**Spherical photogrammetry target, 1.5 inch**

**Who needs it and why**
- Surveyors measure large jigs with both a laser tracker and flash photographs. They need a ball with a reflective dot at its centre that drops into the tracker's nests and reports the same point.
- Volume: 400 a year.

**What it must fit**
- Magnetic nests for 38.1 mm tracker balls, diameter tolerance +0/-0.013 mm. Their hardened seats touch the ball within 35° of the nest's axis.
- The magnets pull a steel ball with 10 to 30 N. Nests face any way, including down.
- In a nest, nothing may stand outside the ball's outline.

**Targets**
- Dot's apparent middle within 0.02 mm of the ball's centre, from any view up to 50° off square.
- Whole dot visible up to 50° off square, all round. At the longest range a pixel covers 0.5 mm; the software needs 5 pixels across the dot's narrowest width.
- Turned by hand to at least 45° from the nest's axis, any way, and stays there.
- No other bright spots in a flash picture.
- Laid down on a flat bench any way up, the dot stays 5 mm clear.
- On a level bench, without a nest, it stands and keeps an aim up to 20° from upright, even with a trace of oil on it.
- 150 g at most: surveyors carry cases of 50.
- No scoring after 5,000 seatings.
- A worn dot can be renewed without scrapping the ball.

**Environment**
- Indoor workshops, bare hands, traces of oil.

**Cost and making**
- Works cost: 150 euros at most.
- Made by a specialist tooling shop used to small batches. There is no budget for moulds, and its cutting dies take nothing thinner than about 0.1 mm.

# The design

**Opening up a ball without losing its seat**

The outside is settled: a 38.1 mm ball that a magnet attracts. My freedom lies in how I reach its centre and how I put a dot there within 0.02 mm.

The simplest opening is a round pit. Made just wide enough to show a 5 mm dot from 50° off square, it removes about 6,700 of the ball's 29,000 mm³ and leaves some 170 g of steel. That is over the 150 g limit. Half a ball is light enough and gives an open view, but the dot then lies level with the rim and touches the bench when the target is laid face down.

So I cut a channel right across the ball. Two ears remain beside it, which guard the dot and give two fingers something to turn, all inside the ball's outline.

The channel's floor is 12.7 mm wide, measured to the walls' sharp corners, and lies 1.27 mm below the centre. Its walls lean out at 45°. After their edges are rounded, the ears stand about 9 mm above the centre. A line from the dot's near edge over the ear climbs 9 mm in 14.2 mm, or about 33°, so the whole dot shows to 57° off square. Walls at 60° to the floor would cut that to about 43° and fail. Along the channel the view is wider still.

The shallow floor matters for aiming. At the channel's ends its edge lies asin(1.27/19.05) = 3.8° below the ball's equator. With a seat touching 35° from its axis, the ball tilts 90 - 35 - 3.8, or about 50° with the rounded edge allowed for. A floor 5 mm down would leave only 40°.

The dot needs 5 × 0.5 / cos 50° = 3.9 mm. I take 5.08 mm, which gives 6.5 pixels at 50°.

**Placing the dot last**

No chain of fits will hold 0.02 mm cheaply, so I finish the ball first and take the dot's position from its surface. That means cutting a face inside a hardened ball. I avoid cutting hard steel there by fitting a soft steel insert and cutting that in place.

The ball is martensitic stainless 420 at 53 to 55 HRC: magnetic, hard enough for the nests and resistant to damp hands. A bought bearing ball arrives round, but at over 60 HRC it would need its channel and bore cut hard, and a wire cannot cut a blind bore. I turn, bore and mill the 420 soft, then harden it. The channel's roots have 0.5 mm radii for the quench. The ball is ground on a mandrel in its bore, then lapped with its hollows filled by low-melting alloy so that the lap runs over a whole sphere. Then the bore is ground true to the lapped surface, and the ball is blackened.

The bore is 20.6 mm across, with its floor 7.62 mm below the centre. An undercut 0.3 mm deep at its foot gives the wheel run-out and takes spare epoxy. A 16 mm relief in the floor leaves a ring for the insert to bottom on.

A press fit would be quick, but 0.026 mm of interference swells the ball by roughly 0.026 × 10.3 / 19.05 = 0.014 mm on diameter, more than its whole tolerance. I bond the insert instead. At 20.5 mm across it leaves 0.05 mm a side, and epoxy rising from the bore's floor drives the air out and seals the seam.

The insert is turned from free-cutting 11SMnPb30, blackened and oiled. Its shoulder is flush with the channel's floor. A pedestal 9.6 mm across rises 1.26 mm from it, so the finishing tool works clear of the hard floor. After curing, the ball goes back into a cup chuck that locates on its surface, and a boring bar reaches between the ears to cut the pedestal's top and a shallow pocket.

**A round edge for a ragged film**

The reflector is bought tape, glass beads on polyester, 0.127 mm thick. The shop can die-cut it, but beaded film leaves a ragged edge, and software finds the dot by its edge. So a separate black mask draws the circle. The film is a 6.35 mm disc sunk flush in its 6.7 mm pocket. The mask is 9 mm across with a 5.08 mm opening; it laps the film by 0.63 mm and sticks to a bare rim 1.15 mm wide.

Seen from a slant, the mask's near edge hides a sliver of film, and the dot appears to sit halfway up the mask's thickness. I use 0.025 mm black polyester tape and straddle the centre: film face 0.006 mm below, apparent point 0.006 mm above. A 0.1 mm mask split the same way would shift the dot by 0.025 × sin 50° = 0.019 mm, nearly the whole allowance. Tape this thin is beyond the dies, so the rings are laser-cut and their openings reamed round in a clamped stack.

**A place on the bench**

A flat on the ball would spoil its seat, so a loose ring carries it. It is turned from acrylic rod, softer than the ball, and tumbled matt; a mould would not pay at 400 a year. It is 17.8 mm across and 5.2 mm high. Its 130° cone touches the ball on a 16.1 mm circle, only 25° from the bottom, so the ball can tilt about 60° along the channel before its edge reaches the seat.

**Order of assembly**

1. Measure the ball. Abrade and degrease bore and insert, put epoxy on the bore's floor, push the insert down, wipe the seam and cure.
2. In the cup chuck, cut the pedestal's top and pocket to suit the film batch. Degrease and stick in the film.
3. Lay the ball in a three-point nest under a measuring microscope. An x-y stage sets the mask's opening on the ball's centre and the mask is pressed down.
4. Turn and tilt the ball. The dot must stay within 0.0127 mm of the centre, sideways and in height, or the mask is renewed.
5. Set the target on its ring.

**Check against the brief**

- Ball 38.1 +0/-0.013 mm: to be measured on every ball.
- Nothing outside the outline: met; ears, pedestal and dot all lie within the sphere.
- Dot within 0.02 mm: to be tested on every target. I estimate 0.010 mm sideways and 0.006 mm in height. With the mask's 0.006 mm offset that combines to √(0.010² + 0.012²) = 0.016 mm. The acceptance limits, taken on the dot as the microscope sees it over the mask's edge, combine to 0.018 mm.
- Whole dot visible at 50°: met, 57° across the channel and more along it.
- Five pixels: met, 6.5 at 50°.
- Aim of 45°: met, about 50° along the channel, the worst way.
- Holding aim in a nest: to be tested. The centre of mass lies about 6 mm below the ball's centre, so the weight turns it with at most 1.23 × 6 = 7.4 N mm. In the weakest nest facing down, friction of 0.15 gives (10 - 1.2) × 0.15 × 19 = 25 N mm.
- No other bright spots: to be tested with a flash picture. The steel in view is blackened except for the pedestal's top, which is cut in place; the matt mask covers that to within 0.05 mm of its edge.
- Dot 5 mm clear of the bench: met, almost 9 mm.
- Bench aim of 20°: to be tested. The weight turns the ball with 7.4 × sin 20° = 2.5 N mm; oily friction of 0.15 resists about 3.7.
- 150 g: met, about 16,000 mm³ of steel, or 125 g.
- 5,000 seatings: to be tested.
- Renewable dot: met; mask and film peel off. The pocket suits one film batch, so film from another must be gauged for height.
- 150 euros: not costed. Milling the channel soft, cutting the optical parts from tape and turning the ring without a mould all serve it.

I accept some weak spots. On its ring an oily ball slips back once aimed past about 30°, and at 60° the ring tips on a slope of about 10°. It is a bench rest, no substitute for a nest. The insert is not stainless and needs a trace of oil or wax, none of which may reach the film. Whether that keeps rust off under bare hands is still open: a handling trial must show it before release, or the insert must change to a free-cutting stainless steel.

design.py (build123d, millimetres) builds the pieces and their assembly, and ends with product, the parts list, where each made piece names the folder of its shop programs. Its other words: bodies: what moves as one, the first standing still; joins: how the copies of a body hold; joints: a tree, each at 0 in the pose drawn; holds_by: the pair that keeps a setting, or hand, or load; lifts_off: kept on by its weight, or free to be pulled out; order: each copy with the way it comes from, and how far; show: about six seconds of the product at work; yearly: how many are made in a year; spec: the ratings, loads, sizes and flows of such a product; turn: leaves its place by turning.

FILE: design.py
"""Spherical photogrammetry target: a retroreflective dot at the centre of a 1.5 inch ball, on its stand ring."""
from math import radians, sin, tan

from build123d import *


# Sphere
BALL_D = 38.1  # 1.500 +0/-.0005 inch, the size of a laser tracker's ball reflector: it seats in the same nests
BALL_R = BALL_D / 2
FLOOR_W = 12.7
FLOOR_Z = -1.27  # the channel's floor, from the ball's centre
WALL_ANGLE = 45
ROOT_R = 0.5
RIM_R = 0.15
BORE_D = 20.6
UNDERCUT, UNDERCUT_L, UNDERCUT_R = 0.3, 2.2, 0.6  # run-out for the wheel, and room for spare epoxy
UNDERCUT_RAMP = UNDERCUT / tan(radians(15))
RELIEF_D, RELIEF_H = 16, 0.5  # leaves a ring for the insert to bottom on

# Mask
DOT_D = 5.08  # .200 inch
DOT_TOL = 0.0127  # .0005 inch from the ball's centre, sideways and in height
MASK_D = 9
MASK_T = 0.025  # .001 inch with its adhesive
DOT_Z = -MASK_T / 4  # from a slant the dot appears halfway up the mask: that point and the film's face straddle the centre

# Reflective film
FILM_D, FILM_T = 6.35, 0.127  # a .250 inch disc of .005 inch tape, its rim under the mask

# Insert
INSERT_H = 6.35
BOND_LINE = 0.05  # epoxy rises through it from the bore's floor, drives the air out and seals the seam
INSERT_D = BORE_D - 2 * BOND_LINE
INSERT_Z = FLOOR_Z - INSERT_H
SEAM = 0.15
LEAD_L, LEAD_ANGLE = 1, 20
LEAD = LEAD_L * tan(radians(LEAD_ANGLE))
PEDESTAL_D, PEDESTAL_CHAMFER = 9.6, 0.25
PEDESTAL_TOP = DOT_Z - INSERT_Z
NECK_H, NECK_R = 0.6, 0.25  # a 45 degree undercut at the pedestal's foot
POCKET_D = 6.7  # sinks the film flush, so that the mask lies flat on film and pedestal

# Stand ring
STAND_D, STAND_H, STAND_CHAMFER = 17.8, 5.2, 0.3
STAND_BORE = 10
SEAT_D, SEAT_ANGLE = 17.3, 130  # a cone, as in a nest
SEAT_SLOPE = 1 / tan(radians(SEAT_ANGLE / 2))
CENTRE_Z = STAND_H - SEAT_D / 2 * SEAT_SLOPE + BALL_R / sin(radians(SEAT_ANGLE / 2))

# The ball's aim from upright, about x and y, and how far each goes before the channel's edge reaches the seat
AIM_X, AIM_Y = 15, -4
MAX_X, MAX_Y = 60, 90

UP = (Align.CENTER, Align.CENTER, Align.MIN)


def channel_section():
    """The channel's corners (x, z), carried on past the ball."""
    mouth = FLOOR_W / 2 + BALL_R / tan(radians(WALL_ANGLE))
    return [(-mouth, FLOOR_Z + BALL_R), (-FLOOR_W / 2, FLOOR_Z), (FLOOR_W / 2, FLOOR_Z), (mouth, FLOOR_Z + BALL_R)]


def make_sphere():
    """Origin at the ball's centre, the channel along y."""
    with BuildPart() as sphere:
        Sphere(BALL_R)
        with BuildSketch(Plane.XZ) as channel:
            Polygon(*channel_section(), align=None)
            fillet(channel.vertices().group_by(Axis.Y)[0], ROOT_R)
        extrude(amount=BALL_D, both=True, mode=Mode.SUBTRACT)
        ball_edges = sphere.faces().filter_by(GeomType.SPHERE).edges()
        fillet([edge for edge in ball_edges if edge.bounding_box().min.Z > FLOOR_Z - ROOT_R], RIM_R)
        with BuildSketch(Plane.XZ) as bore:
            r, run_out = BORE_D / 2, INSERT_Z + UNDERCUT_L
            Polygon((0, INSERT_Z), (r + UNDERCUT, INSERT_Z), (r + UNDERCUT, run_out - UNDERCUT_RAMP),
                    (r, run_out), (r, BALL_R), (0, BALL_R), align=None)
            fillet(bore.vertices().sort_by_distance((BORE_D, INSERT_Z - BORE_D))[0], UNDERCUT_R)
        revolve(axis=Axis.Z, mode=Mode.SUBTRACT)
        with Locations((0, 0, INSERT_Z)):
            Hole(RELIEF_D / 2, RELIEF_H)
    return sphere.part


def make_insert():
    """Origin in the middle of the face that bottoms in the bore."""
    with BuildPart() as insert:
        with BuildSketch(Plane.XZ) as section:
            r, pedestal_r = INSERT_D / 2, PEDESTAL_D / 2
            root = (pedestal_r - NECK_H, INSERT_H)
            Polygon((0, 0), (r - LEAD, 0), (r, LEAD_L), (r, INSERT_H - SEAM), (r - SEAM, INSERT_H), root,
                    (pedestal_r, INSERT_H + NECK_H), (pedestal_r, PEDESTAL_TOP), (0, PEDESTAL_TOP), align=None)
            fillet(section.vertices().sort_by_distance(root)[0], NECK_R)
        revolve(axis=Axis.Z)
        chamfer(insert.edges().sort_by(Axis.Z)[-1], PEDESTAL_CHAMFER)
        with Locations((0, 0, PEDESTAL_TOP)):
            Hole(POCKET_D / 2, FILM_T)
    return insert.part


def make_reflective_film():
    """Origin in the middle of the adhesive side."""
    with BuildPart() as film:
        Cylinder(FILM_D / 2, FILM_T, align=UP)
    return film.part


def make_mask():
    """A flat ring whose opening defines the dot. Origin in the middle of the adhesive side."""
    with BuildPart() as mask:
        with BuildSketch():
            Circle(MASK_D / 2)
            Circle(DOT_D / 2, mode=Mode.SUBTRACT)
        extrude(amount=MASK_T)
    return mask.part


def make_stand_ring():
    """Origin in the middle of the underside."""
    with BuildPart() as ring:
        Cylinder(STAND_D / 2, STAND_H, align=UP)
        chamfer(ring.edges().sort_by(Axis.Z)[0], STAND_CHAMFER)
        with Locations((0, 0, STAND_H)):
            CounterSinkHole(STAND_BORE / 2, SEAT_D / 2, counter_sink_angle=SEAT_ANGLE)
    return ring.part


if __name__ == "__main__":
    aim = Location((0, 0, CENTRE_Z), (AIM_X, AIM_Y, 0))
    assembly = Compound(children=[
        Location((0, 0, 0)) * make_stand_ring(),  # Stand ring-1
        aim * make_sphere(),  # Sphere-1
        aim * Location((0, 0, INSERT_Z)) * make_insert(),  # Insert-1
        aim * Location((0, 0, DOT_Z - FILM_T)) * make_reflective_film(),  # Reflective film-1
        aim * Location((0, 0, DOT_Z)) * make_mask(),  # Mask-1
    ])

DOT_AXIS = list(Plane(Rotation(AIM_X, AIM_Y, 0)).z_dir)
product = {
    "name": "Spherical photogrammetry target, 1.5 inch",
    "yearly": 400,
    "pieces": {
        "Sphere": {"folder": "sphere", "material": "stainless steel 420", "finish": "blackened steel"},
        "Insert": {"folder": "insert", "material": "free-cutting steel 11SMnPb30", "finish": "blackened steel"},
        "Reflective film": {"folder": "reflective_film", "material": "PET", "finish": "#8f8a80 plastic",
                            "stock": "bought retroreflective tape: glass beads on polyester, self-adhesive, on a liner"},
        "Mask": {"folder": "mask", "material": "PET", "finish": "#16191c plastic",
                 "stock": "bought light-shielding tape: matt black polyester, self-adhesive, on a liner"},
        "Stand ring": {"folder": "stand_ring", "material": "acrylic", "finish": "#d2d0c6 plastic"},  # frosted and translucent
    },
    "bodies": {"stand": ["Stand ring-1"], "target": ["Sphere-1", "Insert-1", "Reflective film-1", "Mask-1"]},
    "joins": [
        ["Insert-1", "Sphere-1", "glue"],  # epoxy on abraded faces; it fills the joint up to the seam
        ["Reflective film-1", "Insert-1", "glue"],  # the film's own adhesive
        ["Mask-1", "Insert-1", "glue"],  # the mask's own adhesive; mask and film peel off to be renewed
    ],
    "joints": [{
        "name": "aim", "type": "ball", "on": "stand", "moves": "target", "at": [0, 0, CENTRE_Z], "axis": DOT_AXIS,
        "range": {"tilt": [-MAX_Y - AIM_Y, MAX_Y - AIM_Y], "lean": [-MAX_X + AIM_X, MAX_X + AIM_X], "turn": [-180, 180]},
        "lifts_off": True, "holds_by": ["Sphere-1", "Stand ring-1"],  # only seat friction: under the ball's weight here, under a nest's magnet in use
    }],
    "order": [
        {"put": ["Stand ring-1"]},
        {"group": "target", "steps": [
            {"put": ["Sphere-1"]},
            {"put": ["Insert-1"], "from": DOT_AXIS, "travel": 25,
             "then": "cure, cut the pedestal's top and pocket true to the ball (the insert's set-up 3), degrease"},
            {"put": ["Reflective film-1"], "from": DOT_AXIS, "travel": 15},
            {"put": ["Mask-1"], "from": DOT_AXIS, "travel": 15,
             "fixture": "ball in a three-point nest under a measuring microscope; the mask hangs by a clear carrier on an x-y stage, "
                        "which sets its opening on the ball's centre before it is pressed down",
             "then": f"turn and tilt the ball in the nest: the dot lies within {DOT_TOL} of the centre, or the mask is renewed"},
        ]},
        {"put": ["@target"], "from": [0, 0, 1], "travel": 20},
    ],
    "show": [
        {"move": {"aim.lean": -30}, "seconds": 1},
        {"move": {"aim.lean": -10, "aim.tilt": 40}, "seconds": 1.2},
        {"move": {"aim.lean": -25, "aim.tilt": -20}, "seconds": 1.5},
        {"move": {"aim.lean": 0, "aim.tilt": 0}, "seconds": 0.8},
        {"move": {"aim.turn": 180}, "seconds": 1.5},
    ],
    "spec": {
        "size": [BALL_D, BALL_D, None],
        "grams": 125,
        "mates": [["Sphere-1", "1.5 inch tracker ball"]],
        "loads": [{"on": "Sphere-1", "newtons": 30, "way": [0, 0, -1]}],  # a nest magnet's pull, borne here by the ring
    },
}
